We want a walking robot puppy for children from three up, to sell in toy shops and online, about 100,000 a year. It starts in pink and white, with a blue one later from the same tools. It should walk, bark, show its mood with lit eyes, and react when a child strokes its head, presses its nose, pulls its tail or waves a hand in front of it. It must also notice and hold our existing 12 g toy bone, which has a magnet lengthwise inside. Children should be able to pose the head, ears and legs, and it has to stand with one front paw in the air.

Our carton takes 260 mm long, 200 high and 180 wide, with head straight and ears down. Keep it under 450 g. It should do at least 50 mm/s on a hard floor and play for 20 minutes at 2.5 W from a 3.7 V rechargeable supply, charged with the micro-USB leads we already pack. Expect rough hands: 350 N on one front leg when a child leans on it, 50 N at any paw when a leg is twisted, 40 N on the tail. It has to pass EN 71, ASTM F963 and EN 62115, so moving gaps that fingers reach are under 5 mm or over 12, and the supply can't be reached without a tool.

Factory cost should land near 12 dollars, so be stingy with anything bought or painted. We run our own moulding presses, tool room and assembly lines. Around us are the usual suppliers: stampings, die castings, turned parts, springs, rubber, sewn plush, printing, motors, batteries and circuit boards. Make it something a repair bench can open.

**Design reasoning**

**1. What the brief asks of the legs**

At the 450 g limit the dog weighs 4.4 N. With friction of about 0.5, a pushing hind paw needs at most 2.2 N. The serious loads come from the child: 350 N up one foreleg, and 50 N at a twisted paw. That twist is 50 x 63 mm = 3.2 N m at a hip, far more than walking needs. So the drive is sized for walking, the foreleg's load path for leaning, and something must give way between a twisted leg and the drive.

**2. One motor for four legs**

A motor in each leg would allow more tricks. It adds three 17 g motors (51 g) and three more reductions, and the 12 dollar aim rules that out. Wheels in the paws are cheaper still, but then the dog rolls. I use one 130 motor, one crankshaft across the body and two cranks 180 degrees apart. The head and ears are posed by hand against O-ring friction, so they need no motors.

Each crank pin has a 3 mm throw. It moves a fore lever directly and a hind lever through a 78 mm side rod, so diagonal legs swing together. The hind paw moves 2 x 63 x 3/14 = 27 mm. At 520 degrees/s (1.44 turns/s) two hind paws give up to 2 x 27 x 1.44 = 78 mm/s without slip.

**3. Front paws that lift**

With a fixed shoulder pivot, a front paw drags forward as far as it pushes back. Here the shoulder pin slides between upright rails on the gearbox, so the crank also lifts the paw by 6 mm on its return. The price is that no fixed stop can carry a child's weight: it all reaches the crank.

**4. Torque and gearing**

- **Need at the crank:** 2.2 N x 63/14 x 3 mm = 30 N mm for the push, and about 7 N mm to lift half the dog. The drive is rated at 60.
- **Ratio:** 24/8 x 30/10 x 32/10 x 38/10 = 109:1, so the motor turns at about 9,500 rpm under load.
- **Gears:** module 0.5, moulded, acetal running against nylon. Cut brass gears would spend money on strength that isn't needed: even at the clutch's 130 N mm the last pair's teeth carry 130/9.5 = 14 N, about 30 MPa at the root.
- **Bearings:** greased bores in the ABS gearbox. A 5 mm shaft at 87 rpm slides at only 23 mm/s, so bought bearings aren't worth their cost.

**5. Two things that let go**

If the legs were rigid on their levers, a 50 N twist would put 50 x 63/14 = 225 N into a side rod that buckles at about 125 N. So each leg sits on a ring of 28 ridges and notches under a spring of about 52 N. It clicks round at 52 x 11 x tan(50 + 6 degrees) = 0.85 N m, or about 13 N at a hind paw. The same joint lets a child pose the legs.

The motor needs protection too. A face clutch on the crankshaft slips at 0.11 to 0.13 N m. In mid stroke that is at most 0.13/3 x 15 = 0.65 N m at a leg, so there the clutch goes first and a held leg keeps its setting. Near the ends of the stroke the crank pushes harder, and the leg may click instead.

**6. The crankshaft under a leaning child**

The fore lever loads the pin 22.4 mm from the middle, and the steel journal is centred at 10.3. So 350 N gives 350 x 12.1 = 4.2 N m. At the 4 mm core of the clip groove that is at most 4.2/6.3 mm³ = 670 MPa, before any tilt from the paw, which stands further out. Plain C45 would yield. The shaft is therefore C45 hardened and tempered to about 38 HRC, for some 1,000 MPa yield, 5 mm across, ground after hardening.

The acetal crank pin is 6.4 mm across and sees 350 x 3.9/25 mm³ = 55 MPa, near acetal's limit of about 65. The shaft's journals alone would crush the ABS, so each bearing steps up and continues round the crank's 10 mm hub. A rib in the chest lies just over the gearbox and takes a fall off its small mounting pins.

**7. Standing on three paws**

The 8 g cell lies far back in the rump, where it offsets the head. The forepaws have a broad flat on a smooth acetal cushion that glides; the hind paws have flat TPE soles that grip. The flats of one forepaw and both hind paws enclose the estimated centre of mass.

**8. Energy and charging**

Twenty minutes at 2.5 W takes 0.83 Wh. A 702030 pouch cell holds 3.7 x 0.35 = 1.3 Wh, about 31 minutes. It stays inside, behind screws. A block under the belly holds the charging socket and slide switch, and its port clears a 10.6 x 8.5 mm plug body.

**9. Senses and wires**

- **Nose:** a tact switch behind a rubber bumper. Two legs on the button meet the board before the switch is crushed.
- **Tail:** a microswitch behind a springy leaf. The rim of the rump's opening stops a hard pull.
- **Head:** copper foil under the crown.
- **Voice:** a 28 mm speaker behind a grille in the chest.
- **Hand:** an infrared pair behind a dark PC window.
- **Bone:** an 8 x 3 magnet holds it and a reed switch senses it. A cemented cap traps the magnet.
- **Eyes:** twelve lit segments each, behind a smoked visor.

Eight wires pass through the hollow neck, whose lug limits the head to 50 degrees each way. No wire enters a leg or an ear.

**10. Colour without paint**

Pink and white are separate ABS mouldings. A blue dog needs only other pellets, and there is no spray line to pay for. Head and torso walls are 1.6 mm, legs 1.5, gearbox 1.2. Head, chest, rump, tail, legs and gearbox each split into two shells that draw off the seam; a few details, such as the power switch's slot, need slides.

**How it is made**

- Injection moulded, since 100,000 a year pays for the tools: all plastic pieces.
- ABS: shells, gearbox and trims. PC: visor, window and eye diffuser.
- Acetal and PA6: gears, cranks, levers, rods, click discs, forepaw cushions, neck tube and tail rocker. TPE: hind soles and port cover.
- Crankshaft: turned, milled, drilled, hardened and ground from bar.
- Springs are coiled; three FR4 boards are reflowed.
- Bought: motor, cell, speaker, switches, infrared pair, copper foil, foam pad, rubber bumper, magnet, pins, clip, washers, O-rings and screws.

**Order of assembly**

1. Fill the left gearbox half with pins, crankshaft, gears and motor; close it with three screws.
2. Press on the cranks; add levers, rods and their washers. The drive can now be tested alone.
3. Put on the left rump and chest shells. Lay in charging board, cell, speaker, main board, neck and tail.
4. Close the right shells with seven screws; add band, window and bib.
5. Build the face, close the head round neck and ears, and fit the crown.
6. Press on the click discs, then mount the closed legs with springs, washers and screws. Cover the screws with the trims.
7. Push in the port cover.

For service, the head unscrews from behind, with the crown prised off if it binds, and comes off the neck; the bib unclips. The leg trims, window and band peel off their transfer tape. With the legs unscrewed and the right click discs pulled off, seven screws free the right torso shells.

**Check against the brief**

- Carton: met, 230 long, 180 high and about 150 over the ears, against 260, 200 and 180.
- Mass: 350 to 400 g by estimate, against 450; not shown until the pieces' masses are summed.
- Speed: to be tested; 78 mm/s is the no-slip value.
- Play time: met by calculation, 31 minutes at 2.5 W.
- Micro-USB leads: to be tested. The port clears the plug, but the socket isn't drawn and must be added to the charging board.
- Three-paw stance: to be tested; the centre of mass is estimated 6 mm inside the flats, and the mass sum must confirm it.
- 350 N on a foreleg: to be tested. Before any tilt from the paw, the shaft has margin, and the acetal crank and nylon fore lever are near their limit by 400 N. The tilt, and the notches at the clip groove, cross-pin hole and pin root, must still be worked into these sums; a piece that then fails needs a thicker section.
- 50 N twist: the click protects the drive until the leg meets the body; to be tested there, and with the paw pulled sideways. That pull puts 50 x 74/66 mm³ = 56 MPa into the fore lever's spindle and 50 x 63/66 mm³ = 48 MPa into the hind lever's, and moist PA6 yields at about 45: both spindles must be thicker or of glass-filled nylon.
- 40 N on the tail: to be tested.
- Bark, lit eyes, bone, touch and hand sensing: to be tested.
- Repair bench: to be tested. Head, bib and legs come off before the torso opens, and the crown, cemented to the face, laps 9.5 mm over the rear head shell and may have to be prised off. If that breaks it, it must go on transfer tape instead.
- Finger gaps and toy standards: to be tested, once the gaps have been measured in the model over each leg's whole range. The cell needs a tool: not met until the neck holds against a pull at an ear; otherwise it lies behind screws.
- Colours from the same tools: met.
- 12 dollars: not costed; parts and assembly must be priced before the tools are ordered. One motor, hand-posed head, moulded bearings and unpainted parts serve it.

Trade-offs I accept: bearing play costs each leg 2 to 3 degrees of its swing. With the head straight, the face looks 30 degrees down. Opening the chest means peeling off its window and band. The weakest spot is the neck's stop: if a child levers the head past it by an ear, the chest band and shells may start to yield at about 16 N, and a hand can give more. This one I don't accept as it stands, since cracked shells can cut a finger and open a way to the wires and the cell without a tool. Before release, the neck's stop, the chest round it and the head's grip on the neck must be made strong enough for a child's hardest pull at an ear, and pass a test of that on the first mouldings. The model doesn't have this strengthening yet: it still has the weak neck stop, chest and head grip.

design.py (build123d, millimetres) builds the pieces and their assembly, and ends with product, the parts list, where each made piece names the folder of its shop programs. Its other words: bodies: what moves as one, the first standing still; joins: how the copies of a body hold; joints: a tree, each at 0 in the pose drawn; stops: copies that meet at the end of a range; loops: pins that close a linkage; couples: gears, screws, belts and cables; followers: pushed along until they touch; springs: their two ends; cables: drawn only; order: each copy with the way it comes from, and how far; show: about six seconds of the product at work; set: formed after fitting; yearly: how many are made in a year; spec: the ratings, loads, sizes and flows of such a product; drives: what moves each axis; tools: tool points with their payload. Part 1 of 3:

FILE: design.py
"""Interactive robot puppy. It walks toward -y, its left is +x, and y = 0 lies under the shoulders."""
import math
from bisect import bisect
from functools import cache
from itertools import accumulate

from build123d import *


# ---- Mouldings and screws
WALL, BIB_T, COLLAR_T, FLANK_T = 1.6, 1.5, 2, 1.2  # head and torso, the bib over the chest, its top, and its flanks
BURIED = WALL - 0.4  # ribs and bosses end so far under the skin
LIMB_WALL, BOX_WALL = 1.5, 1.2  # legs, ears and tail; gearbox
RIB = 1.25  # at the free edge
DRAFT = 0.6
PLAY = 0.15  # a side, on running fits
FIT, PRESS = 0.2, 0.06  # across moulded journals and pins, and across press fits
BOND = 0.07  # under an inlay
GATE_ROOM = 0.5  # beside a gate mark
MOUTH_LEAN = 3  # the sides of an opening in a seam, on which the mould shuts off
LIP_HIGH, LIP_GROOVE, LIP_TONGUE = 1, 0.75, 0.9  # overlap of two shells, and its depths under the skin
LINE_WIDE, LINE_DEEP = 0.7, 0.55  # panel lines
FAR = 70  # beyond any skin
SCREW_D, SCREW_LONG, PIN_SCREW_LONG, SCREW_HEAD = 2.6, 8, 6, 4.9
PILOT_D, CLEAR_D, BOSS_D = 2.1, 2.9, 5.2
WELL_BORE, WELL_D, WELL_FLOOR, WELL_SPIGOT = 5.5, 7.9, 1.6, 1.0
WASHER_T, CLUTCH_WASHER_T, SHIM_T = 0.8, 1, 0.3
EAR_WASHER, PIN_WASHER, LEVER_WASHER, CLUTCH_WASHER, CLICK_SHIM = (3.7, 11), (3.2, 9), (3.2, 15), (5.3, 10), (12, 18)  # bore, outside
CORD, CORD_FITTED = 1.5, 1.15  # friction O-rings

SIDE = Plane.YZ  # sketches in (y, z); an offset is x
FRONT = Plane.XZ  # sketches in (x, z); an offset is forward
PLAN = Plane.XY

# ---- Skins. A row is (place along the axis, x from, x to, y from, y to, fullness, y of the widest line).
HEAD_ROWS = (  # forward from the seam
    (-42, -0.5, 0.5, -2.5, -1.5, 2, -2), (-42, -13, 13, -14, 11, 2, -2), (-37, -29, 29, -28, 27, 2.1, -4),
    (-25, -42, 42, -38, 41, 2.2, -7), (-11, -47, 47, -42, 47, 2.3, -9), (0, -48, 48, -42.5, 48, 2.3, -9),
    (11, -47, 47, -42, 47, 2.3, -9), (22, -46, 46, -41, 44, 2.3, -10), (34, -42, 42, -39, 35, 2.3, -12),
    (41, -34, 34, -36, 23, 2.2, -12), (46, -27, 27, -31, 11, 2.1, -11), (53, -19, 19, -23, 8, 2, -8),
    (57, -8, 8, -12, 3, 2, -4), (57, -0.5, 0.5, -3.5, -2.5, 2, -3))
CHEST_ROWS = (  # up the neck axis
    (-96, -12, 12, 31, 56, 2, 43), (-88, -23, 23, 10, 70, 2, 35), (-74, -29, 29, -16, 77, 2.1, 22),
    (-58, -33, 33, -37, 79, 2.3, 15), (-41, -33, 33, -47, 75, 2.8, 12), (-24, -32, 32, -44, 57, 2.8, 10),
    (-11, -30, 30, -41, 44, 2.8, 5), (-2, -27.5, 27.5, -36, 35, 2.7, -1), (8, -24, 24, -33, 31, 2.6, -2))
BIB_ROWS = (  # its bulge, up the neck axis; it rolls in at the top, and meets the collar in a crease
    (-27, -30.7, 30.7, -47.5, 30, 2.7, -8), (-20, -30.6, 30.6, -45.5, 30, 2.9, -8), (-13, -30.5, 30.5, -43.5, 30, 3.1, -8),
    (-7, -30.4, 30.4, -41, 30, 3.3, -8), (-3, -30, 30, -39, 30, 3.3, -8), (-1, -28.5, 28.5, -37, 28, 3.1, -8),
    (0, -24, 24, -33, 22, 2.8, -8))
RUMP_ROWS = (  # forward, so the place is -y; the second pair is z
    (-121, -0.5, 0.5, 74.5, 75.5, 2, 75), (-121, -11, 11, 64, 85, 2.3, 75), (-113, -20, 20, 49, 94, 2.5, 72),
    (-98, -28, 28, 39, 102, 2.5, 70), (-75, -30, 30, 31, 109, 2.5, 70), (-50, -31, 31, 26, 111, 2.5, 68),
    (-25, -30, 30, 26, 107, 2.5, 66))
FORELEG_ROWS = (  # up to the shoulder
    (-80, -20, 14, -32, 17, 2.4, -4), (-64, -14, 11, -25, 11.5, 2.4, -4), (-49, -10, 9.5, -19, 7, 2.3, -5),
    (-31, -8, 7, -15, 3, 2.2, -5), (-20, -8, 7, -13, 8, 2.4, -2), (-9, -8, 7.5, -19, 19, 2.8, 0),
    (4, -8, 7.5, -18, 20, 3, 1), (13, -7, 7, -13, 14, 2.8, 1), (17, -4, 5, -6, 7, 2.4, 1),
    (17, -0.5, 0.5, 0.5, 1.5, 2, 1))
FOREPAW_ROW = (-71.6, -16, 11.5, -23, 13, 2.4, -4)  # the upright band round the sole
HIND_LEG_ROWS = (  # up to the hip
    (-64, -10, 10, -12, 18, 2.3, 3), (-59, -13, 13, -17, 24, 2.3, 4), (-49, -12, 12, -13, 22, 2.3, 5),
    (-41, -10, 10, -5, 19, 2.3, 7), (-36, -8, 8, 0, 19, 2.3, 10), (-31, -9, 9, -2, 22, 2.3, 10),
    (-20, -11, 10, -21, 27, 2.5, 3), (-4, -11, 10, -27, 28, 2.8, 1), (9, -11, 10, -22, 19, 2.7, -1),
    (19, -9, 9, -18, 10, 2.3, -4), (24, -4, 4, -13, 1, 2, -6), (24, -0.5, 0.5, -6.5, -5.5, 2, -6))
HIND_PAW_ROW, HIND_PAW_FLARE = (-60.5, -10.8, 10.8, -13.4, 20.6, 2.3, 4), 22  # the bevel round the sole
TAIL_ROWS = (  # from the pivot to the tip
    (5, -0.5, 0.5, 2, 3, 2, 2.5), (5, -4, 4, -2, 7, 2, 2.5), (9, -7, 7, -5, 11, 2, 3), (24, -8, 8, -3, 18, 2, 7.5),
    (40, -10, 10, -4, 18, 2, 7), (54, -11, 11, -11, 10.5, 2, 0), (66, -11.5, 11.5, -20, 1, 2, -9.5),
    (72, -8.5, 8.5, -20, -4, 2, -12), (74, -4, 4, -16, -8, 2, -12), (74, -0.5, 0.5, -12.5, -11.5, 2, -12))
EAR_ROWS = (  # outward along its pivot
    (-10, -20, 20, -66, 17, 2, -20), (0, -19, 19, -59, 12, 2, -20), (8, -17, 17, -52, 5, 2, -20),
    (16, -12, 12, -43, -8, 2, -25), (21, -5, 5, -34, -20, 2, -27), (21, -0.5, 0.5, -27.5, -26.5, 2, -27))
NOSE_ROWS = (  # forward from the head's seam
    (44, -10.3, 10.3, -5.4, 5.4, 2, 0), (51, -10.2, 10.2, -5.3, 5.3, 2, 0), (56, -10.1, 10.1, -5.2, 5.2, 2, 0),
    (58.5, -5, 5, -3, 3, 2, 0), (58.5, -0.5, 0.5, -0.4, 0.4, 2, 0))

# ---- Axes, and how they stand
SHOULDER = (0, 74)  # at the foot of its stroke
HIP = (76, 63)
FORELEG_X, HIND_LEG_X = 39, 38  # the legs' seams
FORELEG_CLICKS = {1: 1, -1: 3}  # forward of its lever, left and right; the left stands as it walks
# A forced leg clicks on until it meets the torso or an ear: degrees forward and back from where it stands
FORELEG_RANGE, HIND_LEG_RANGE = {1: [-72.5, 32.5], -1: [-31, 53]}, dict.fromkeys((1, -1), [-50.5, 147.5])
NECK_LEAN, NECK_TURN, NECK_RANGE, HEAD_RISE = 30, 47, 50, 43
NECK = Plane(Pos(0, -10, 95) * Rot(NECK_LEAN, 0, 0))
NECK_SIDE = Plane(NECK.origin, x_dir=NECK.y_dir, z_dir=(1, 0, 0))
EAR_AT, EAR_LEAN = (44.6, 23), 28
TAIL_PIVOT, TAIL_LEAN, TAIL_RANGE = (108, 72), 34, 5.8
TAIL = Pos(0, *TAIL_PIVOT) * Rot(-TAIL_LEAN, 0, 0)

# ---- Leg drive
THROW, FORE_ARM, HIND_ARM, ROD_LONG = 3, 15, 14, 78
ROD_WIDE = 7  # a forced hind leg clicks on before its rod buckles, in moist nylon too
DRIVE_Z = SHOULDER[1] - FORE_ARM + THROW
CRANK = (SHOULDER[0], DRIVE_Z)
CRANK_TURN = math.degrees(math.atan2(HIP[1] + HIND_ARM - DRIVE_Z, HIP[0] - CRANK[0]))  # square to the rods: both hind paws stand flat
MODULE, SHIFT, BACKLASH = 0.5, 0.3, 0.1
MOTOR_TEETH, CROWN_TEETH, PINION_TEETH, SECOND_TEETH, THIRD_TEETH, OUTPUT_TEETH = 8, 24, 10, 30, 32, 38
STAGES = (-OUTPUT_TEETH / PINION_TEETH, -THIRD_TEETH / PINION_TEETH, -SECOND_TEETH / PINION_TEETH, CROWN_TEETH / MOTOR_TEETH)  # from the crank to the motor
MESH_SET = 0.05  # the last pair stands so much closer, since its load opens it by 0.15 of play; contact ratio then 1.19
THIRD_Y = CRANK[0] + MODULE * (OUTPUT_TEETH + PINION_TEETH) / 2 - MESH_SET
SECOND_Y = THIRD_Y + MODULE * (THIRD_TEETH + PINION_TEETH) / 2
CROWN_Y = SECOND_Y + MODULE * (SECOND_TEETH + PINION_TEETH) / 2
MOTOR_Y = CROWN_Y + 13  # the can's front
CROWN_X, SECOND_X, THIRD_X = (-8, -6.7, -1.6), (-5, -2, 2), (-1.5, 1.5, 6)  # wheel from, wheel to, pinion to
OUTPUT_X, SLEEVE_X, SLEEVE_D, PINION_LONG = (2.6, 5.6), -2, 6.7, 5  # the output gear's wheel, and the end of its sleeve
GEAR_PIN_D, GEAR_PIN_LONG, GEAR_PLAY = 2, 26, 0.08  # ISO 2338
SHAFT_D, SHAFT_LONG, SHAFT_CHAMFER, SHAFT_PLAY = 5, 35, 0.4, 0.1
SHAFT_FLAT, FLAT_LONG = 2, 6  # from the axis; one at each end and both on one side, so that the cranks go on only 180 degrees apart
CROSS_PIN_X, CROSS_PIN_D, CROSS_PIN_LONG = 8.1, 1.5, 8  # ISO 8752; it drives the clutch disc and backs it
CROSS_PIN_WALL, CROSS_PIN_TAPER, CROSS_PIN_SLOT = 0.3, 0.35, 0.18
CLIP_X, CLIP_D, CLIP_T, GROOVE_D, GROOVE_WIDE = -8.4, 9, 0.7, 4, 0.8  # a DIN 6799 clip backs the clutch spring
BOX_SEAM, BOX_HALF, BOX_R, BOX_LONG = -4, 15.2, 12.1, 69  # gearbox: seam, half width, end radius, between the ends' centres
BEARING_X = (9.3, 11.3)  # the crankshaft's; from there to the gearbox's face it goes on round the crank's hub
BOX_SCREWS = ((-11.5, 51.5), (44, 77.5), (66, 46.5))
CHEST_MOUNTS, RUMP_MOUNTS, MOUNT_D = ((22, 78), (2, 46)), ((54, 46), (79, 50)), 3
CRANK_HUB_X, CRANK_HUB_D, CRANK_PIN_D = SHAFT_LONG / 2 - FLAT_LONG, 10, 6.4
CRANK_X, ROD_X, FORE_LEVER_X = (15.5, 18.5), (18.6, 20.8), (20.9, 23.9)  # from, to
CRANK_PIN_END, HIND_PIN_END, HIP_PIVOT_END = FORE_LEVER_X[1] + 0.1, ROD_X[1] + 0.2, 23
RAIL_X, RAIL_WIDE, RAIL_Z = FORE_LEVER_X[0] - PLAY, 1.9, (70.5, 85)  # a shoulder's rails: face, width, from and to
HUB_D, PIVOT_D, SPINDLE_D, SPINDLE_CORE, LEG_SLEEVE_D = 12, 8, 8.85, 5, 11.6
KEY_AF, KEY_D = 9.2, 11.4  # a lever's square: across its flats and its corners
# Face teeth: inner and outer radius, the ramps' slope from the face, height. They are greased (friction 0.1), and the clutch goes first:
# it slips at 0.11 to 0.13 N m, which is 0.65 N m at a leg in mid stroke; a leg's click holds 0.85 to 0.9 N m.
CLUTCH, CLUTCH_TEETH, CLUTCH_T = (5.6, 7.6, 35, 0.6), 12, 2.2  # under 20 N
CLICK, CLICK_TEETH, CLICK_T = (10, 12, 50, 0.6), 28, 2.4  # under 52 N
CLICK_STEP = 360 / CLICK_TEETH
TOOTH_CREST, CLICK_LIFT, CLICK_FLOOR = 0.35, 0.9, 2
FORE_HUB_X, HIND_HUB_X = 30.7, 26.4  # the levers' shoulders
CLICK_SEAT, SPINDLE_END = CLICK_T + CLICK_FLOOR + SHIM_T, 12.3  # the click spring's ends, out from a lever's shoulder
CLUTCH_SPRING = dict(wire=0.75, outer=6.8, active_coils=2.5, free_length=8.7, fitted_length=SLEEVE_X - CLIP_X - CLUTCH_WASHER_T)
CLICK_SPRING = dict(wire=1.3, outer=14.9, active_coils=2, free_length=16.6, fitted_length=SPINDLE_END - CLICK_SEAT)
TAIL_SPRING = dict(wire=0.4, outer=4.2, active_coils=7, free_length=12.5, fitted_length=9)
MOTOR_D, MOTOR_FLATS, MOTOR_LONG, MOTOR_BOSS, MOTOR_SHAFT, MOTOR_TAB = 20.1, 15.1, 25, 6.1, 9, 6.6  # 130 can

# ---- Torso
WAIST = Plane(Pos(0, 38, 66) * Rot(-79, 0, 0))  # the step from chest to rump; it looks backward
CHEST_END, RUMP_END = (Plane(WAIST.location * Rot(0, way * DRAFT, 0)) for way in (1, -1))
WAIST_HOLE, WAIST_CATCH, WAIST_NECK = (26, -37, 36, 24), 1.8, 3.4  # half width, top, bottom, radius; the flange's overlap; the neck's length
SADDLE = (11.5, 10, 88)  # the rib that takes a fall on the forelegs off the gearbox's pins: y, from x, up to z
FLANK_LINE = ((16, 42.3), (24, 42.3), (30.5, 41.5), (35, 39), (36.3, 36), (35.5, 33), (33, 31))
VENTS_Y, VENT = (-21.5, -17), (12, 1.3, 0.5)  # slots under the chest
DISH_R, COLLAR_ROUND = 165, 3  # the collar's top follows the chin
SHOULDER_FLOOR, HIP_FLOOR, POCKET_FLARE = 29, 26, 30
SHOULDER_POCKET, HIP_POCKET = (-45, 29, 45, 101), ((76, 59), 27)
CHEST_SCREWS = (((-17, 71), 8), ((19, 97), 14), ((-10, 37), 8))  # place, x of the boss's end
RUMP_SCREWS = (((46, 100), 6), ((90, 95), 4), ((53, 35), 4), ((100, 51), 4))
NECK_D, NECK_BORE, NECK_FLANGE_D, NECK_SPAN = 16, 12, 22, (-10, 8.5)
LOWER_FLANGE, UPPER_FLANGE, NECK_TONGUE = (-6.4, -COLLAR_T - WALL - PLAY), (2.6, 5.4), 2.3
DECK_TOP, DECK_HALF = LOWER_FLANGE[0] - CORD_FITTED, 17  # the chest's deck under the neck
LUG_WIDE, LUG_R, NECK_KEY_WIDE, NECK_RIB = 6, 14, 3, 1.6
HOOK_WIDE, HOOK_T, HOOK_BARB = 6, 1.1, 0.45
BIB_EDGE = ((-48, 57), (-37, 57), (-29, 61), (-21, 67.5), (-13.5, 75), (-9.8, 82), (-5.6, 89), (3, 94), (13, 96), (19, 95), (23, 92.3), (25.5, 88))
BIB_REAR = (32, 100)  # from its tip behind the shoulder, the edge rises toward this point
CHEST_FAN = (Vector(0, 5, 65), 45)  # the next two edges are thrown from this point onto a plane so far ahead
WINDOW_EDGE = ((0, 28.4), (12, 31.8), (19, 36.4), (26, 39.6), (36, 41), (45, 44), (49, 51), (48.5, 61), (44, 80))
BAND_EDGE = ((0, 18.2), (17.5, 20.3), (29, 23.7), (40, 26), (50, 28), (56, 35), (58.5, 50), (59, 90))
BAND_T, WINDOW_T = 1.8, 1.3
BAND_SPREAD = 1.025  # the band stands off the window's ends, to clear its gate mark
SPEAKER = Plane(Pos(0, -40.2, 55.6) * Rot(105, 0, 0))  # it looks forward and a little down, flush with the bib
RING_D, RING_DEEP, RING_FLANGE_D, RING_FLANGE_T = 32.6, 16, 36, 1.4  # depth and flange
GRILLE_D, GRILLE_FLANGE_D, GRILLE_STEP, GRILLE_DEEP = 28.4, 30, 3, 5
GRILLE_KEY, GRILLE_KEYS_AT = 2, (-120, -60, 0, 60, 120)  # keys in the ring hold the slots upright
SLOT_PITCH, SLOT_WIDE, SLOTS_LONG = 3.9, 1.6, (12, 16, 19, 19, 16, 12)
SPEAKER_D, SPEAKER_RIM, CLAMP_T = 28, 1.1, 1.6
INFRARED_AT = (19.6, -3.5)
BAY_Y, BAY_HALF, BAY_Z = (5, 24), 19, 18.4  # the block under the belly: it houses the charging socket and the power switch
PORT_X, PORT_Y, PORT_WIDE = (-16.4, 2), 14.5, 9  # for the micro-USB standard's largest plug, 10.6 x 8.5, with the charge lamp in view beside it
PORT_R, PORT_SQUEEZE, BUNG_HIGH = 2, 0.25, 2.4
CELL, CELL_AT = (31.5, 7, 20), (91.7, 60)  # 702030 pouch; it lies far back in the rump, where it offsets the head's weight
CELL_PLAY, CELL_RIBS_X = 0.3, 6
FOAM, FOAM_FITTED = (10, 1.5, 6), 1.05  # between the cell and the tail spring's seat
BOARD_T, BOARD_NOTCH = 1.2, 1.6
COMB_SLOTS = {1: (2.4, 0.5), -1: (1.3, 2)}  # grip and lead-in: the left shells stand a board square, and funnels in the right ones find its free edge
MAIN_BOARD, MAIN_SIZE, MAIN_COMBS = Plane((0, 59, 85)), (42, 38), (-12, 12)
CHARGE_SLOT, CHARGE_SIZE, CHARGE_COMBS = Plane((0, PORT_Y - 1.3, 34), x_dir=(1, 0, 0), z_dir=(0, -1, 0)), (30, 23), (-4, 8)
CHARGE_BOARD = Plane(CHARGE_SLOT.offset(BOARD_T).location * Rot(0, 180, 0))  # its parts face the tail
MAIN_PLUGS = dict(head=7, chest=-9, motor=-11, tail=0, power=11)  # across the board: two at its front edge, three at the rear
CELL_PLUG_AT, POWER_LEAD_AT, USB_X, LAMP_X = (-0.9, -6.5), (7, 9), 9.9, 3.8  # on the charging board
BELLY_WAY = 41.7  # the height at which leads pass under the gearbox
SH_HIGH, PH_HIGH = 1.6, 2.5  # of the wires in JST SH and PH plugs, over their board
POWER_AT, POWER_TRAVEL = (-9.3, -9), 2  # slide switch on the charging board
ROCKER_T, ROCKER_ARM, ROCKER_WIDE, ROCKER_PIN_D = 6, 10, 3, 4.5
BLADE_WIDE, BLADE_WEB, ROCKER_LEAF = (8, 6), 1.6, 1.2  # the blade bears 50 N on the tail's tip, any way
TAIL_PINS, TAIL_PIN_D = ((4.5, 15), (7.5, 30), (-5, 61)), 2.4  # the first two carry the rocker
TAIL_RING_Z = 114.3
TAIL_HOLE, TAIL_HOLE_SIZE = Plane(Pos(0, 117.9, 81) * Rot(-52, 0, 0)), (15.5, 17.7)  # its rim takes a hard pull off the rocker
TAIL_SWITCH, SWITCH_PITCH, SWITCH_T = (TAIL_PIVOT[0] - ROCKER_ARM - 1.5, TAIL_PIVOT[1] + ROCKER_WIDE / 2 + 6.15), 6.5, 5.8
SWITCH_TERMINALS = dict(COM=-5.08, NO=0, NC=5.08)  # from the plunger's end

# ---- Legs
FORE_SOLE, HIND_SOLE, HIND_CROWN = 71, 61.5, (3, 70)  # below the pivot; y and radius of the hind sole's crown
FORELEG_SCREWS, HIND_LEG_SCREWS = ((-2, -17), (-13.5, -66.3)), ((5, -21), (6, -45))
WRIST_Z, SHIN_PANEL = -28, ((-35, -34), (-5.5, -35), (-9, -53.5), (-35, -53.5))
ANKLE_CREASE, PAW_PANEL = ((-8, -35), (3, -35), (9, -33.5)), ((14, -41), (35, -41), (35, -70), (12, -70))
# The flats of a forepaw and of both hind paws enclose the centre of mass, so the dog stands with the other forepaw raised.
PAD_FLAT = ((-6, -3), (-10.5, -6), (-13.5, -11), (-14.7, -17), (-14, -21), (-11, -23), (-5, -21), (2, -17), (6.5, -13), (7.5, -9), (5, -4.5), (0, -2.5))  # on the floor under the left shoulder
PAD_WALL, PAD_RIBS_Y, PAD_FULL = 1.8, (-12, -3), (0.3, 0.55)  # half way down, the cushion has drawn in and sunk by these shares
PAD_WEB, TREAD_WEB = (1, -66.2, 9, 15), (3, -55.9, 14, 26)  # middle (y, z) and pitch of the two pins that carry it, length
WEB_T, WEB_PIN_D = 2.4, 2.4
SHOULDER_TRIM, HIP_TRIM = (13.3, 8.7, 21.5), (14.6, 9.7, 0)  # outer radius, the disc's radius, length of the tab
SHOULDER_PAD_X, HIP_PAD_X, TAB_LEAN, HIP_BAR_LEAN = 8.4, 10.4, 11, 8
TRIM_T, BAR_LONG, BAR_WIDE = 1.2, 11, 3.2

# ---- Head, about its centre
VISOR_FAN = (Vector(0, 20, 0), 60)  # its outlines are thrown from this point onto a plane so far ahead
FRAME_EDGE = ((0, 6), (7.8, 4.1), (15.1, -0.3), (25.7, -5), (37.2, -7.1), (46.5, -4.5), (51.5, 3), (53.3, 16), (52.2, 31), (46.5, 41), (35, 43.2), (22.4, 39.9), (8.7, 35), (0, 33.4))
LENS_EDGE = ((0, 8.2), (7.7, 6.4), (15.6, 2.3), (23.8, -0.9), (31.9, -1.7), (38.1, 1), (40.8, 7.6), (41.8, 17.8), (39.9, 27.6), (35, 33.8), (26.7, 35.4), (16.4, 33.1), (6.3, 30), (0, 29.3))
FRAME_SUNK, FRAME_PROUD, LENS_LAP = 0.6, 0.6, 1.0
LENS_GATE, GATE_NOTCH_D = (29.9, -2.2), 3  # room for the gate mark of the lens
MASK_DEPTHS, DIFFUSER_DEPTHS = (2.15, 3.35), (3.45, 4.6)  # under the skin
EYE_AT, EYE_R, EYE_SEGMENTS, EYE_START = (21.7, 15.5), (4.4, 8.2), 12, -15
MASK_POST, MASK_PEG_D, STAKE_HEAD = (7, 17), 1.9, (3.2, 1)
EYE_BOARD_FACE, EYE_SCREWS = 24, ((-27, -9), (27, -9), (0, 32.5))
EYE_BOARD_EDGE = ((33, -15), (33, 22), (28, 27), (10, 27), (5, 36))
REED_PLUG_X, FOIL_LEAD_AT = 14, (6, 26.5)  # on the eye board
NOSE_Z, NOSE_SIZE, NOSE_SEAT, NOSE_TRAVEL, TACT_HIGH = 0.4, (10.3, 5.4), 46, 0.85, 9.5  # seat and switch
NOSE_LEG, NOSE_FREE, TACT_TRAVEL = (5.1, NOSE_Z), 0.2, 0.25  # the nose moves so far before it meets its switch
NOSE_BUMPER = (3, 1.5)  # rubber; it gives the 0.4 between the switch's click and the nose's stop, at about 8 N
NOSE_POST_END = EYE_BOARD_FACE + TACT_HIGH + NOSE_FREE + NOSE_BUMPER[1]
SMILE = ((-18.3, -12.8), (-14, -16.2), (-7, -18.6), (0, -19.3), (7, -18.6), (14, -16.2), (18.3, -12.8))
CHEEK_LINE = (45.5, 2.3, 33)  # x, z, slope
CROWN_FRONT, CROWN_BACK, CROWN_SUNK, CROWN_LINE_X = ((-15, -23), (-10, -26.7), (0, -29), (10, -26.7), (15, -23)), 10, 0.7, 5
ACCENT_EDGE = ((15, -13.3), (21, -9.5), (25, -3), (22, 5.5), (15, CROWN_BACK))
HEAD_SCREWS = (((-21, 35), 6), ((21, 35), 6), ((-33, -24), 20), ((33, -24), 20))  # place, how far forward the boss ends
STUB_D, EAR_PEG_D = 17, 6
EAR_PEG_END = -WALL - CORD_FITTED
EAR_RIM, EAR_TWIST = ((20, -2.5), (-22, 4.3), (-70, -4)), 0.25
EAR_BEAD_D, EAR_BEAD_ENDS = 2.9, (3, 2)  # how far back it runs at the tip and at the root
EAR_LINE = ((-22, -10.5), (-10, -8.5), (0, -8), (10, -8.5), (22, -10.5))
MAGNET_D, MAGNET_T, MAGNET_Z, MAGNET_BACK = 8, 3, -14, 48
REED_D, REED_LONG, REED_Z, REED_AHEAD = 2.2, 14, -27, 41


# ---------------------------------------------------------------- Shared features
def blend(rows, t):
    """The row at t (0 to 1) of the cubic B-spline that the rows steer."""
    spans = len(rows) - 3
    first = min(max(int(t * spans), 0), spans - 1)
    knot = {i: min(max(first + i, 0), spans) for i in range(-2, 4)}
    near = rows[first:first + 4]
    for level in (3, 2, 1):
        shares = [(t * spans - knot[j + 1 - level]) / (knot[j + 1] - knot[j + 1 - level]) for j in range(level)]
        near = [[u + (v - u) * share for u, v in zip(a, b)] for a, b, share in zip(near, near[1:], shares)]
    return near[0]


def on_row(row, angle):
    """The point of a row's outline at that angle."""
    place, x0, x1, y0, y1, full, mid = row
    c, s = math.cos(math.radians(angle)), math.sin(math.radians(angle))
    r = (abs(c) ** full + abs(s) ** full) ** (-1 / full)
    return Vector(r * c * (x1 if c > 0 else -x0), mid + r * s * (y1 - mid if s > 0 else mid - y0), place)


@cache
def skin(rows, inset=0.0):
    """A smooth solid along Z, lofted through evenly spaced sections that lie inset under the rows' surface."""
    steps, count, angles = 300, 3 * len(rows), range(210, 570, 15)
    fine = [[on_row(blend(rows, i / steps), a) for a in (0, 90, 180, 270)] for i in range(steps + 1)]
    run = [0, *accumulate(sum((q - p).length for p, q in zip(a, b)) for a, b in zip(fine, fine[1:]))]
    sections = []
    for k in range(count + 1):
        i = min(bisect(run, run[-1] * k / count), steps) - 1
        t = (i + (run[-1] * k / count - run[i]) / (run[i + 1] - run[i])) / steps
        before, row, after = (blend(rows, t + dt) for dt in (-0.001, 0, 0.001))
        normals = [(on_row(row, a + 1) - on_row(row, a - 1)).cross(on_row(after, a) - on_row(before, a)).normalized() for a in angles]
        ring = [on_row(row, a) - normal * inset for a, normal in zip(angles, normals)]
        if k in (0, count):
            ring = [Vector(p.X, p.Y, sum(q.Z for q in ring) / len(ring)) for p in ring]
        sections.append(Wire([Edge.make_spline(ring, periodic=True, parameters=list(range(len(ring) + 1)))]))
    return Solid.make_loft(sections)


def polygon(corners, radius=0):
    face = Face(Wire.make_polygon([Vector(*c) for c in corners]))
    face = face.fillet_2d(radius, face.vertices()) if radius else face
    return face if face.normal_at().Z > 0 else -face


def oblong(u0, u1, v0, v1, radius=0):
    return polygon([(u0, v0), (u1, v0), (u1, v1), (u0, v1)], radius)


def curved(points, corners=()):
    """A face inside a spline: closed on itself, or by straight lines over the corners."""
    edges = [Edge.make_spline([Vector(*p) for p in points], periodic=not corners)]
    way = [points[-1], *corners, points[0]] if corners else []
    face = Face(Wire(edges + [Edge.make_line(a, b) for a, b in zip(way, way[1:])]))
    return face if face.normal_at().Z > 0 else -face


def paired(half):
    """An outline that is the same left and right."""
    return [*half, *((-u, v) for u, v in reversed(half) if u)]


def grown(points, by):
    """An anticlockwise outline, moved outward."""
    ways = [(Vector(*b) - Vector(*a)).normalized() for a, b in zip([points[-1], *points], [*points[1:], points[0]])]
    return [(u + by * way.Y, v - by * way.X) for (u, v), way in zip(points, ways)]


def stroke(points, wide=LINE_WIDE):
    """A narrow band along a smooth line."""
    line = Edge.make_spline([Vector(*p) for p in points])
    banks = [[line @ (k / 12) + (line % (k / 12)).cross(Vector(0, 0, side * wide / 2)) for k in range(13)] for side in (1, -1)]
    ends = [Edge.make_line(banks[0][k], banks[1][k]) for k in (0, -1)]
    return Face(Wire([*map(Edge.make_spline, banks), *ends]))


def prism(plane, face, start, end, draft=0):
    """The face drawn out between two offsets of the plane; with draft it grows toward the end."""
    face, way = plane.offset(start) * face, plane.z_dir * (end - start)
    if not draft:
        return Solid.extrude(face, way)
    outline = face.outer_wire()
    wider = outline.offset_2d(way.length * math.tan(math.radians(draft)), kind=Kind.INTERSECTION)
    return Solid.make_loft([outline, wider.translate(way)], ruled=True)


def fan(face, centre, reach):
    """All that a point sees through an outline ahead of it; it cuts a skin about square."""
    ends = [Pos(centre * (1 - k)) * (FRONT.offset(k * (reach - centre.Y)) * face.outer_wire().scale(k, about=(0, 0, 0))) for k in (0.4, 1.4)]
    return Solid.make_loft(ends, ruled=True)


def post(plane, at, d, start, end, draft=DRAFT):
    """A round post or hole: d across at the start, and growing by the draft toward the end."""
    foot = Plane(plane.from_local_coords((*at, start)), x_dir=plane.y_dir.rotate(Axis((0, 0, 0), plane.z_dir), 20), z_dir=plane.z_dir * (end - start))
    long = abs(end - start)
    return Solid.make_cone(d / 2, d / 2 + long * math.tan(math.radians(draft)), long, foot) if draft else Solid.make_cylinder(d / 2, long, foot)


def rib(plane, u0, u1, v0, v1, start=0, end=FAR):
    """A rib with its free edge at the start; it runs into the wall."""
    return prism(plane, oblong(u0, u1, v0, v1), start, end, DRAFT)


def beyond(plane, level, way):
    """All that lies on one side of an offset of the plane."""
    return prism(plane, oblong(-300, 300, -300, 300), level, level + way * 300)


def pilot(plane, at, start, end):
    """The hole for a tapping screw, with its lead-in."""
    return [post(plane, at, PILOT_D + 0.05, start, end, -DRAFT), post(plane, at, PILOT_D - 0.2, start + math.copysign(0.45, end - start), start, 45)]


def boss(plane, at, joint, way):
    """A screw boss from the joint into the wall, cored all the way."""
    return post(plane, at, BOSS_D, joint, way * FAR).cut(*pilot(plane, at, joint, way * FAR))


def well(plane, at, joint, way, inset=0):
    """The tube in which a screw is sunk; its end takes the boss of the other shell."""
    return post(plane, at, WELL_D - 2 * inset, joint + way * (inset or -WELL_SPIGOT), way * FAR)


def well_bores(plane, at, joint, way):
    return [post(plane, at, WELL_BORE, joint + way * WELL_FLOOR, way * FAR), post(plane, at, CLEAR_D, joint, joint + way * WELL_FLOOR, 0),
            post(plane, at, BOSS_D + 2 * PLAY, joint, joint - way * WELL_SPIGOT, 10)]


def ring_ramp(plane, bore, level, way, seam=0):
    """The lead-in on which a friction O-ring rides up as a shell closes, along the seam and round the bore; way points into the wall."""
    vee = polygon([(seam - 1.5, level - way * 0.2), (seam + 1.5, level - way * 0.2), (seam, level + way * 0.4)])
    return [plane * prism(FRONT, vee, -bore / 2 - 2, bore / 2 + 2), post(plane, (0, 0), bore - 0.2, level + way * 0.45, level - way * 0.1, 45)]


def half_shell(form, plane, way, wall, lip=None):
    """The hollow half of a form on one side of the plane, with a "tongue" or a "groove" along its rim."""
    with BuildPart() as shell:
        add(form(0))
        if lip == "tongue":
            add(beyond(plane, 0, -way) - (form(LIP_TONGUE) - beyond(plane, -way * LIP_HIGH, -way)), mode=Mode.SUBTRACT)
        else:
            add(beyond(plane, 0, -way), mode=Mode.SUBTRACT)
        if lip == "groove":
            add(form(LIP_GROOVE) - beyond(plane, way * (LIP_HIGH + 0.2), way), mode=Mode.SUBTRACT)
        add(form(wall), mode=Mode.SUBTRACT)
    return shell.part


def layer(form, outer, inner, within):
    """The sheet between two depths under a skin, inside a prism."""
    with BuildPart() as sheet:
        add(within)
        add(form(outer), mode=Mode.INTERSECT)
        add(form(inner), mode=Mode.SUBTRACT)
    return sheet.part


def fitted(features, form):
    """Ribs and bosses, ended inside the wall."""
    with BuildPart() as inside:
        add(features)
        add(form, mode=Mode.INTERSECT)
    return inside.part


def mirrored(piece):
    with BuildPart() as other:
        add(piece)
        mirror(about=Plane.YZ, mode=Mode.REPLACE)
    return other.part


# ---------------------------------------------------------------- Head
def ear_plane(side):
    """The end face of an ear's stub."""
    lean = math.radians(EAR_LEAN)
    return Plane((side * EAR_AT[0], 0, EAR_AT[1]), x_dir=(0, side, 0), z_dir=(side * math.cos(lean), 0, math.sin(lean)))


@cache
def head_skin(inset):
    return FRONT * skin(HEAD_ROWS, inset)


@cache
def head_form(inset):
    gable = prism(FRONT, polygon(paired([(10, -14), (10, -inset - 0.12), (0, -inset)])), -10, 10)  # draft on the stub's end
    stub = post(PLAN, (0, 0), STUB_D - 2 * inset, 1, -15, 0) & gable
    return head_skin(inset).fuse(*(ear_plane(side) * stub for side in (1, -1)))


def head_mouths():
    """The openings in the head's seam: two ear pegs and the neck."""
    return [*(post(ear_plane(side), (0, 0), EAR_PEG_D + 2 * PLAY, 2, -4, 0) for side in (1, -1)),
            post(PLAN, (0, 0), NECK_D + 0.1, -HEAD_RISE - 3, NECK_SPAN[1] - HEAD_RISE, 0)]


def visor(edge, by=0):
    return fan(curved(grown(paired(edge), by)), *VISOR_FAN)


def crown_recess():
    outline = [*CROWN_FRONT], [*ACCENT_EDGE], [(-x, y) for x, y in reversed(ACCENT_EDGE)]
    splines = [Edge.make_spline([Vector(*p) for p in run]) for run in outline]
    lines = [Edge.make_line(a[-1], b[0]) for a, b in zip(outline, outline[1:] + outline[:1])]
    return prism(PLAN, Face(Wire(splines + lines)), 30, FAR)


def head_half(way, features):
    """What both head shells have: the deck that traps the neck's flange, the openings and the crown's recess."""
    deck = UPPER_FLANGE[1] + 0.1 - HEAD_RISE
    with BuildPart() as half:
        add(half_shell(head_form, FRONT, way, WALL, "tongue" if way > 0 else "groove"))
        add(fitted([rib(FRONT, -13, 13, deck, deck + NECK_RIB, 0, way * FAR), *features], head_skin(BURIED)))
        add(head_mouths(), mode=Mode.SUBTRACT)
        for side in (1, -1):
            add(ring_ramp(ear_plane(side), EAR_PEG_D + 2 * PLAY, -WALL, 1, side * (LIP_HIGH + 0.1)), mode=Mode.SUBTRACT)
        add(post(PLAN, (0, 0), NECK_FLANGE_D + 0.6, UPPER_FLANGE[0] - HEAD_RISE, UPPER_FLANGE[0] + 1.5 - HEAD_RISE, 0), mode=Mode.SUBTRACT)
        add(crown_recess() - head_skin(CROWN_SUNK), mode=Mode.SUBTRACT)
        if way < 0:  # the recess leaves no lip
            add(crown_recess() - beyond(FRONT, -LIP_HIGH - 0.2, -1) - head_skin(BURIED), mode=Mode.SUBTRACT)
        with Locations((0, -way * NECK_D / 2, deck + NECK_RIB / 2)):  # slot for the neck's key
            Box(NECK_KEY_WIDE + 0.15, 5, 3, mode=Mode.SUBTRACT)
    return half.part


def nose_outline(by):
    return Pos(0, NOSE_Z) * Face(Wire([Edge.make_ellipse(NOSE_SIZE[0] + by, NOSE_SIZE[1] + by)]))


def make_face_shell():
    sleeve = Solid.make_loft([(FRONT.offset(at) * nose_outline(by)).outer_wire() for at, by in ((NOSE_SEAT, 1.4), (FAR, 1.7))])
    features = [*(boss(FRONT, at, joint, 1) for at, joint in HEAD_SCREWS), *(boss(FRONT, at, EYE_BOARD_FACE, 1) for at in EYE_SCREWS),
                sleeve, post(FRONT, (0, MAGNET_Z), MAGNET_D + 2.5, MAGNET_BACK - 2, FAR),
                *(rib(FRONT, x - RIB / 2, x + RIB / 2, REED_Z - 3, REED_Z + 3, REED_AHEAD - 0.2) for x in (-5, 5))]
    lines = [prism(FRONT, line, 30, FAR) for line in (stroke(SMILE), oblong(-LINE_WIDE / 2, LINE_WIDE / 2, SMILE[3][1], NOSE_Z))]
    lines += [prism(FRONT, Pos(s * CHEEK_LINE[0], CHEEK_LINE[1]) * Rot(0, 0, s * CHEEK_LINE[2]) * oblong(-4, 4, -0.25, 0.25), -0.5, 40, DRAFT) for s in (1, -1)]
    with BuildPart() as shell:
        add(head_half(1, features))
        add(visor(FRAME_EDGE, 0.1) - head_skin(FRAME_SUNK), mode=Mode.SUBTRACT)
        add([visor(LENS_EDGE, LENS_LAP), *(post(FRONT, at, GATE_NOTCH_D, 30, FAR) for at in paired([LENS_GATE]))], mode=Mode.SUBTRACT)
        loft([FRONT.offset(at) * nose_outline(by) for at, by in ((NOSE_SEAT - 1, 0.28), (60, 0.12))], mode=Mode.SUBTRACT)
        for line in lines:
            add(line - head_skin(LINE_DEEP), mode=Mode.SUBTRACT)
        # Magnet pocket, and a cradle that holds the reed switch square to that magnet's field; a lengthwise magnet in the bone closes it
        add(post(FRONT, (0, MAGNET_Z), MAGNET_D + 0.1, MAGNET_BACK + MAGNET_T, MAGNET_BACK - 3), mode=Mode.SUBTRACT)
        add(post(FRONT, (0, MAGNET_Z), MAGNET_D - 2, FAR, MAGNET_BACK) & head_skin(WALL + 0.1), mode=Mode.SUBTRACT)
        add(post(SIDE, (-REED_AHEAD, REED_Z), REED_D + 0.1, -7, 7, 0), mode=Mode.SUBTRACT)
    return shell.part


def make_rear_head_shell():
    with BuildPart() as shell:
        add(head_half(-1, [well(FRONT, at, joint, -1) for at, joint in HEAD_SCREWS]))
        add([bore for at, joint in HEAD_SCREWS for bore in well_bores(FRONT, at, joint, -1)], mode=Mode.SUBTRACT)
    return shell.part


def make_goggle_frame():
    with BuildPart() as frame:
        add(layer(head_skin, -FRAME_PROUD, FRAME_SUNK - BOND, visor(FRAME_EDGE)))
        add(visor(LENS_EDGE), mode=Mode.SUBTRACT)
    return frame.part


def make_visor_lens():
    with BuildPart() as lens:
        add(layer(head_skin, FRAME_SUNK, MASK_DEPTHS[0] - BOND, visor(LENS_EDGE, LENS_LAP - 0.12)))
    return lens.part


def crown_lines(wide, depth):
    """They part the crown panel into three fields."""
    with BuildSketch() as lines:
        with Locations((-CROWN_LINE_X, -21), (CROWN_LINE_X, -21)):
            Rectangle(wide, 23)
        with Locations((-CROWN_LINE_X - 6, -9.5), (CROWN_LINE_X + 6, -9.5)):
            Rectangle(12 + wide, wide)
    return [prism(PLAN, line, 30, FAR) - head_skin(depth) for line in lines.faces()]


def make_crown_panel():
    front = [(x - math.copysign(PLAY, x) if x else 0, y + PLAY) for x, y in CROWN_FRONT]
    half, back = front[-1][0], CROWN_BACK - GATE_ROOM
    with BuildPart() as panel:
        add(layer(head_skin, -0.6, CROWN_SUNK - BOND, prism(PLAN, curved(front, [(half, back), (-half, back)]), 30, FAR)))
        add(crown_lines(LINE_WIDE, -0.17), mode=Mode.SUBTRACT)
    return panel.part


def make_left_crown_accent():
    edge = [(x - PLAY, y - math.copysign(PLAY, y)) for x, y in ACCENT_EDGE]
    with BuildPart() as accent:
        add(layer(head_skin, -0.3, CROWN_SUNK - BOND, prism(PLAN, curved(edge, [(10, 0)]), 30, FAR)))
        split(bisect_by=SIDE.offset(ACCENT_EDGE[0][0] + 0.05))
    return accent.part


def make_right_crown_accent():
    return mirrored(make_left_crown_accent())


def eye_sectors(inner, outer, half_angle, web=0, radius=0):
    """A wedge for each segment of both eyes."""
    slope = math.tan(math.radians(half_angle))
    wedge = polygon([(r, way * (r * slope - web / 2)) for r, way in ((inner, -1), (outer, -1), (outer, 1), (inner, 1))], radius)
    angles = [EYE_START + k * 360 / EYE_SEGMENTS for k in range(EYE_SEGMENTS)]
    return [Pos(side * EYE_AT[0], EYE_AT[1]) * Rot(0, 0, a if side > 0 else 180 - a) * wedge for side in (1, -1) for a in angles]


def make_eye_mask(staked=True):  # its two pegs are heat-staked behind the board, which makes one unit of the eye stack
    back, (head_d, head_t) = EYE_BOARD_FACE - BOARD_T, STAKE_HEAD
    posts = [(side * MASK_POST[0], MASK_POST[1]) for side in (1, -1)]
    with BuildPart() as mask:
        add(layer(head_skin, *MASK_DEPTHS, visor(LENS_EDGE, LENS_LAP - 0.4)))
        add([prism(FRONT, slot, 5, FAR) for slot in eye_sectors(EYE_R[0] - 0.08, EYE_R[1] + 0.08, 8.5, -0.16)], mode=Mode.SUBTRACT)
        add(fitted([post(FRONT, at, 2.9, EYE_BOARD_FACE + 1.3, FAR) for at in posts], head_skin(sum(MASK_DEPTHS) / 2)))
        tip = back if staked else back - head_t * (head_d / MASK_PEG_D) ** 2
        add([post(FRONT, at, MASK_PEG_D + 0.05, EYE_BOARD_FACE + 1.3, tip, -DRAFT) for at in posts])
        if staked:
            add([post(FRONT, at, head_d, back, back - head_t, 0) for at in posts])
        chamfer(mask.edges().filter_by(GeomType.CIRCLE).group_by(Axis.Y)[-1], 0.4)
    return mask.part

def make_eye_diffuser():  # a ring for each eye, whose segments stand in the mask's slots
    with BuildSketch() as sheet:
        with Locations(EYE_AT):
            Circle(EYE_R[1] + 1)
        add(oblong(0, EYE_AT[0], MASK_POST[1] + 2.4, MASK_POST[1] + 5.8))
        with Locations(EYE_AT):
            Circle(EYE_R[0] - 1, mode=Mode.SUBTRACT)
        mirror(about=Plane.YZ)
    with BuildPart() as diffuser:
        add(layer(head_skin, *DIFFUSER_DEPTHS, prism(FRONT, sheet.face(), 5, FAR)))
        segments = [prism(FRONT, face, 5, FAR) for face in eye_sectors(*EYE_R, 8.5)]
        add(layer(head_skin, MASK_DEPTHS[0], sum(DIFFUSER_DEPTHS) / 2, segments))
    return diffuser.part


def make_eye_baffle():  # a cell round each LED
    with BuildPart() as baffle:
        add([post(FRONT, (side * EYE_AT[0], EYE_AT[1]), 2 * EYE_R[1] + 2.8, 45, EYE_BOARD_FACE) for side in (1, -1)])
        add(head_skin(DIFFUSER_DEPTHS[1] + BOND), mode=Mode.INTERSECT)
        add(prism(FRONT, oblong(-13, 13, MASK_POST[1] - 3.5, MASK_POST[1] + 2.5), EYE_BOARD_FACE, EYE_BOARD_FACE + 1.25))
        add([prism(FRONT, cell, 42, EYE_BOARD_FACE - 1, DRAFT) for cell in eye_sectors(*EYE_R, 15, 1.5, 0.5)], mode=Mode.SUBTRACT)
        for side in (1, -1):
            add(post(FRONT, (side * EYE_AT[0], EYE_AT[1]), 2 * EYE_R[0] - 3.1, 45, EYE_BOARD_FACE - 1), mode=Mode.SUBTRACT)
            peg = side * MASK_POST[0], MASK_POST[1]
            add([post(FRONT, peg, MASK_PEG_D + 0.2, 20, 30, 0), post(FRONT, peg, MASK_PEG_D, EYE_BOARD_FACE + 0.9, EYE_BOARD_FACE + 1.4, 45)], mode=Mode.SUBTRACT)
    return baffle.part


def make_eye_board():
    with BuildPart() as board:
        with BuildSketch():
            add(polygon(paired(EYE_BOARD_EDGE), 2))
            with Locations(*EYE_SCREWS):
                Circle(CLEAR_D / 2, mode=Mode.SUBTRACT)
            with Locations(*paired([MASK_POST])):
                Circle(1.1, mode=Mode.SUBTRACT)
        extrude(amount=BOARD_T)
    return board.part


def nose_skin(inset):
    return Pos(0, 0, NOSE_Z) * (FRONT * skin(NOSE_ROWS, inset))


def make_nose_button():
    with BuildSketch() as symbol:  # the sunk power symbol
        with Locations((0, NOSE_Z - 0.2)):
            Circle(3.3)
            Circle(2.4, mode=Mode.SUBTRACT)
            Rectangle(3, 5, align=(Align.CENTER, Align.MIN), mode=Mode.SUBTRACT)
        with Locations((0, NOSE_Z + 1.5)):
            SlotOverall(4.6, 1.2, rotation=90)
    with BuildPart() as button:
        add(nose_skin(0) - beyond(FRONT, NOSE_SEAT - 1.2, -1))
        add(prism(FRONT, nose_outline(1.3), NOSE_SEAT - 1.2, NOSE_SEAT))  # flange
        add(nose_skin(1.4), mode=Mode.SUBTRACT)
        legs = [post(FRONT, at, 1.9, EYE_BOARD_FACE + NOSE_TRAVEL, FAR) for at in paired([NOSE_LEG])]  # they take a hard push off the switch
        add(fitted([post(FRONT, (0, NOSE_Z), NOSE_BUMPER[0], NOSE_POST_END, FAR), *legs], nose_skin(0.8) + beyond(FRONT, NOSE_SEAT, -1)))
        add([prism(FRONT, face, NOSE_SEAT, FAR) - nose_skin(0.45) for face in symbol.faces()], mode=Mode.SUBTRACT)
    return button.part


def make_magnet_cap():
    with BuildPart() as cap:
        add(post(PLAN, (0, 0), MAGNET_D + 2.4, 0, -1.2, 0))
        add(post(PLAN, (0, 0), MAGNET_D, 0, 2, 0))
        chamfer(cap.edges().sort_by(Axis.Z)[-1], 0.3)
        add(post(PLAN, (0, 0), MAGNET_D - 2.6, 0, 2), mode=Mode.SUBTRACT)
    return cap.part


def ear_rim():
    """All on the head's side of the ear's arched rim, which opens forward."""
    arch = SIDE * curved(EAR_RIM, [(EAR_RIM[-1][0], -60), (EAR_RIM[0][0], -60)])
    way = Vector(1, 0, -EAR_TWIST) * 50
    return Solid.extrude(arch.translate(-way), way * 2)


def ear_notch():  # lets the rear shell's stub pass
    return prism(SIDE, polygon([(18, -15), (18, 0.9), (-11, 0.9), (-35, -2), (-36, -15)]), 3, 30)


@cache
def make_left_ear():
    middle = skin(EAR_ROWS, LIMB_WALL / 2)
    rim = (middle - ear_rim()).faces().sort_by(Axis.Z)[0].outer_wire()
    front = [p for p in (rim @ (k / 40) for k in range(40)) if p.X < EAR_BEAD_ENDS[p.Y > 0]]
    path = Edge.make_spline(sorted(front, key=lambda p: math.atan2(p.Y + 20, -p.X)))
    with BuildPart() as ear:
        add(skin(EAR_ROWS))
        add([ear_rim(), skin(EAR_ROWS, LIMB_WALL)], mode=Mode.SUBTRACT)
        add(prism(PLAN, stroke(EAR_LINE), -6, 30) - skin(EAR_ROWS, LINE_DEEP), mode=Mode.SUBTRACT)
        with BuildSketch(Plane(path @ 0, z_dir=path % 0)):  # the bead along its front edge
            Circle(EAR_BEAD_D / 2)
        sweep(path=path)
        add(ear_notch(), mode=Mode.SUBTRACT)
        socket = post(PLAN, (0, 0), STUB_D - 1.4, 0, 20) - post(PLAN, (0, 0), STUB_D - 4.4, 20, 0)
        add(fitted([socket, post(PLAN, (0, 0), EAR_PEG_D, EAR_PEG_END, 20).cut(*pilot(PLAN, (0, 0), EAR_PEG_END, 20))], middle))
    return ear.part


def make_right_ear():
    return mirrored(make_left_ear())


def neck_bore(past=0):
    return post(PLAN, (0, 0), NECK_BORE, NECK_SPAN[0], NECK_SPAN[1] + past)


def make_neck_spigot():
    r, flange, (low, high) = NECK_D / 2, NECK_FLANGE_D / 2, LOWER_FLANGE
    with BuildPart() as spigot:
        with BuildSketch(FRONT):
            rim = (r, low), (flange, low + 0.05), (flange, high - 0.05), (r, high)
            add(polygon([(0, NECK_SPAN[0]), (r - 0.5, NECK_SPAN[0]), (r, NECK_SPAN[0] + 0.8), *rim, (r, NECK_SPAN[1]), (0, NECK_SPAN[1])]))
        revolve(axis=Axis.Z)
        with BuildSketch(PLAN.offset(UPPER_FLANGE[0])):  # a tongue for each head shell
            SlotCenterToCenter(2 * NECK_TONGUE, NECK_D, rotation=90)
        extrude(amount=UPPER_FLANGE[1] - UPPER_FLANGE[0])
        add(rib(FRONT, -LUG_WIDE / 2, LUG_WIDE / 2, low + 0.2, high - 0.2, -LUG_R, -r))  # stop lug
        add(prism(PLAN, oblong(-NECK_KEY_WIDE / 2, NECK_KEY_WIDE / 2, -r - 2, r + 2), UPPER_FLANGE[1] - 1, NECK_SPAN[1]))  # a key for each head shell
        add(neck_bore(), mode=Mode.SUBTRACT)
    return spigot.part


# ---------------------------------------------------------------- Torso
@cache
def chest_skin(inset):
    return NECK * skin(CHEST_ROWS, inset)


@cache
def chest_form(inset):
    """The chest's left side, with the shoulder pocket and the block under the belly."""
    y0, y1, z0, z1 = SHOULDER_POCKET
    more = inset * math.tan(math.radians(45 - POCKET_FLARE / 2))
    with BuildPart() as bay:
        add(prism(SIDE, oblong(BAY_Y[0] + inset, BAY_Y[1] - inset, BAY_Z + inset, 45), BAY_HALF - inset, -5, DRAFT))
        fillet(bay.faces().sort_by(Axis.X)[-1].edges().filter_by(Axis.Z), 5 - inset)
    with BuildPart() as form:
        add(chest_skin(inset) - post(NECK_SIDE, (0, DISH_R), 2 * (DISH_R + COLLAR_T + inset), -6, 40))
        add([beyond(CHEST_END, -inset, 1), beyond(SIDE, -4 - inset / 4, -1)], mode=Mode.SUBTRACT)
        add(prism(SIDE, oblong(y0 - more, y1 + more, z0 - more, z1 + more, 10 + more), SHOULDER_FLOOR - inset, 40, POCKET_FLARE), mode=Mode.SUBTRACT)
        add(bay.part)
    return form.part


def waist_outline(by=0):
    half, top, bottom, radius = WAIST_HOLE
    return oblong(-half - by, half + by, top - by, bottom + by, radius + by)


def port_outline(by=0):
    """The charging port. It crosses the seam, and narrows toward the right."""
    right, left, half = PORT_X[0] - by, PORT_X[1] + by, PORT_WIDE / 2 + by
    wide = half + (left - right) * math.tan(math.radians(MOUTH_LEAN))
    return Pos(0, PORT_Y) * polygon([(right, -half), (left, -wide), (left, wide), (right, half)], PORT_R + by)


def power_slot():
    lever = CHARGE_BOARD.from_local_coords((*POWER_AT, BOARD_T + 2.2))
    half = POWER_TRAVEL / 2 + 2.5  # the lever drops in before the board slides home
    return Pos(lever.X, lever.Y) * oblong(-half, half, -1.3, 1.3, 0.6)


def seam_slot(v, long, wide, radius):
    """A slot across the seam, so wide at its ends."""
    middle = wide / 2 + long / 2 * math.tan(math.radians(MOUTH_LEAN))
    return Pos(0, v) * polygon(paired([(0, -middle), (long / 2, -wide / 2), (long / 2, wide / 2), (0, middle)]), radius)


def belly_mouths(side):
    """The openings in the chest's seam that look down: charging port and vents."""
    port = prism(PLAN, port_outline(), BAY_Z - 3, BAY_Z + WALL + 0.3)
    return [port if side > 0 else port.mirror(SIDE), *(prism(PLAN, seam_slot(at, *VENT), 25, 38) for at in VENTS_Y)]


def chest_mouths():
    """The other openings in that seam: neck, the bib's hooks, speaker ring with the infrared slots, waist."""
    hooks = [prism(NECK_SIDE, oblong(way * (DECK_HALF - 0.8), way * (DECK_HALF + 2.2), -4.5, 2), HOOK_WIDE / 2 + 0.3, -2, MOUTH_LEAN) for way in (1, -1)]
    x, y = INFRARED_AT
    return [post(NECK, (0, 0), NECK_D + 2 * PLAY, NECK_SPAN[0], 2, 0), *hooks,
            post(SPEAKER, (0, 0), RING_D + 0.6, 5, RING_FLANGE_T + 1 - RING_DEEP, 0),
            prism(SPEAKER, seam_slot(y, 2 * x + 5.2, 4.8, 2.3), 4, RING_FLANGE_T + 0.5 - RING_DEEP),
            prism(WAIST, waist_outline(), -4, 3)]


def comb(plane, v, root, span, grip, lead_in, play):
    """A rib across x at v of the plane, with a slot that takes the edge of a board: a funnel, then a straight grip as far as root."""
    edge = Plane(plane.origin, x_dir=plane.y_dir, z_dir=(1, 0, 0))
    low, high, throat, flare = span[0] - play, span[1] + play, root - grip, lead_in + 0.3
    slot = polygon([(throat - flare, low - flare), (throat, low), (root, low), (root, high), (throat, high), (throat - flare, high + flare)])
    jaw = max(1.8, lead_in + 0.7)
    return rib(edge, v - RIB / 2, v + RIB / 2, span[0] - jaw, span[1] + jaw, throat - lead_in) - plane * prism(FRONT, slot, -v - 2, 2 - v)


def board_combs(plane, size, places, side):
    return [comb(plane, v, size[0] / 2 - BOARD_NOTCH + 0.1, (0, BOARD_T), *COMB_SLOTS[side], 0.03) for v in places]


def mount(at):
    """The socket for a pin of the gearbox."""
    return post(SIDE, at, MOUNT_D + 2.6, BOX_HALF + 0.1, FAR) - post(SIDE, at, MOUNT_D + 0.2, BOX_HALF, FAR, -DRAFT)


def torso_half(form, features, screws, side):
    """A torso shell, lying at +x: the left has the tongue and the bosses, the right the groove and the screw wells."""
    fixings = [boss(SIDE, at, joint, 1) if side > 0 else well(SIDE, at, -joint, 1) for at, joint in screws]
    with BuildPart() as half:
        add(half_shell(form, SIDE, 1, WALL, "tongue" if side > 0 else "groove"))
        add(fitted(features + fixings, form(BURIED) + beyond(SIDE, -2, -1)))
        if side < 0:
            add([bore for at, joint in screws for bore in well_bores(SIDE, at, -joint, 1)], mode=Mode.SUBTRACT)
    return half.part


def chest_half(side):
    stop = math.radians(NECK_RANGE) + math.asin(LUG_WIDE / 2 / (LUG_R - 1.5))
    stop_x, stop_y = (LUG_R - 1.5) * math.sin(stop), (LUG_R - 1.5) * math.cos(stop)
    features = [
        rib(NECK_SIDE, -DECK_HALF, DECK_HALF, DECK_TOP - 1.3, DECK_TOP),
        rib(NECK_SIDE, stop_y - NECK_RIB, stop_y, DECK_TOP - 0.5, 3, stop_x),  # the neck's stop
        rib(SIDE, SADDLE[0], SADDLE[0] + RIB, DRIVE_Z + BOX_R, SADDLE[2], SADDLE[1]),
        *(comb(SPEAKER, v, 15.5, (-RING_DEEP - CLAMP_T, RING_FLANGE_T - RING_DEEP), 1.2, 0.6, 0.08) for v in (-10, 10)),
        *board_combs(CHARGE_SLOT, CHARGE_SIZE, CHARGE_COMBS, side), *map(mount, CHEST_MOUNTS)]
    with BuildPart() as half:
        add(torso_half(chest_form, features, CHEST_SCREWS, side))
        add([*chest_mouths(), *belly_mouths(side)], mode=Mode.SUBTRACT)
        add(ring_ramp(NECK, NECK_D + 2 * PLAY, DECK_TOP, -1), mode=Mode.SUBTRACT)
        add(prism(SIDE, stroke(FLANK_LINE), BAY_HALF + 1, 40) - chest_skin(LINE_DEEP), mode=Mode.SUBTRACT)
        if side > 0:
            add(prism(PLAN, power_slot(), BAY_Z - 1, BAY_Z + WALL + 0.3), mode=Mode.SUBTRACT)
        with BuildSketch(SIDE.offset(SHOULDER_FLOOR + 1)):  # the shoulder rises and falls in this slot
            with Locations((SHOULDER[0], SHOULDER[1] + THROW)):
                SlotCenterToCenter(2 * THROW + 0.3, HUB_D + 2 * PLAY, rotation=90)
        extrude(amount=-WALL - 1.5, mode=Mode.SUBTRACT)
    return half.part


def make_left_chest_shell():
    return chest_half(1)


def make_right_chest_shell():
    return mirrored(chest_half(-1))


@cache
def rump_form(inset):
    at, radius = HIP_POCKET
    more = inset * math.tan(math.radians(45 - POCKET_FLARE / 2))
    return FRONT * skin(RUMP_ROWS, inset) - post(SIDE, at, 2 * (radius + more), HIP_FLOOR - inset, 40, POCKET_FLARE) - beyond(RUMP_END, inset, -1)


def rump_mouths():
    """The openings in the rump's seam: waist and tail."""
    oval = Rot(0, 0, 90) * Face(Wire([Edge.make_ellipse(TAIL_HOLE_SIZE[1] / 2, TAIL_HOLE_SIZE[0] / 2)]))
    return [prism(WAIST, waist_outline(-0.1 - RIB), -WAIST_NECK - 2, 3), prism(TAIL_HOLE, oval, -8, 8)]


def waist_neck():
    """Half of the rump's neck. It fills the opening in the chest's rear wall, and its flange catches behind that wall all round"""
    with BuildPart() as neck:
        add(prism(CHEST_END, waist_outline(WAIST_CATCH), -WALL - 0.1, -WAIST_NECK - 1))
        chamfer(neck.faces().sort_by(Axis(WAIST.origin, WAIST.z_dir))[-1].edges(), 0.4)
        add(prism(WAIST, waist_outline(-0.1), -WAIST_NECK - 0.5, 0.6))
        add([beyond(RUMP_END, -WAIST_NECK, -1), beyond(SIDE, 0, -1)], mode=Mode.SUBTRACT)
    return neck.part
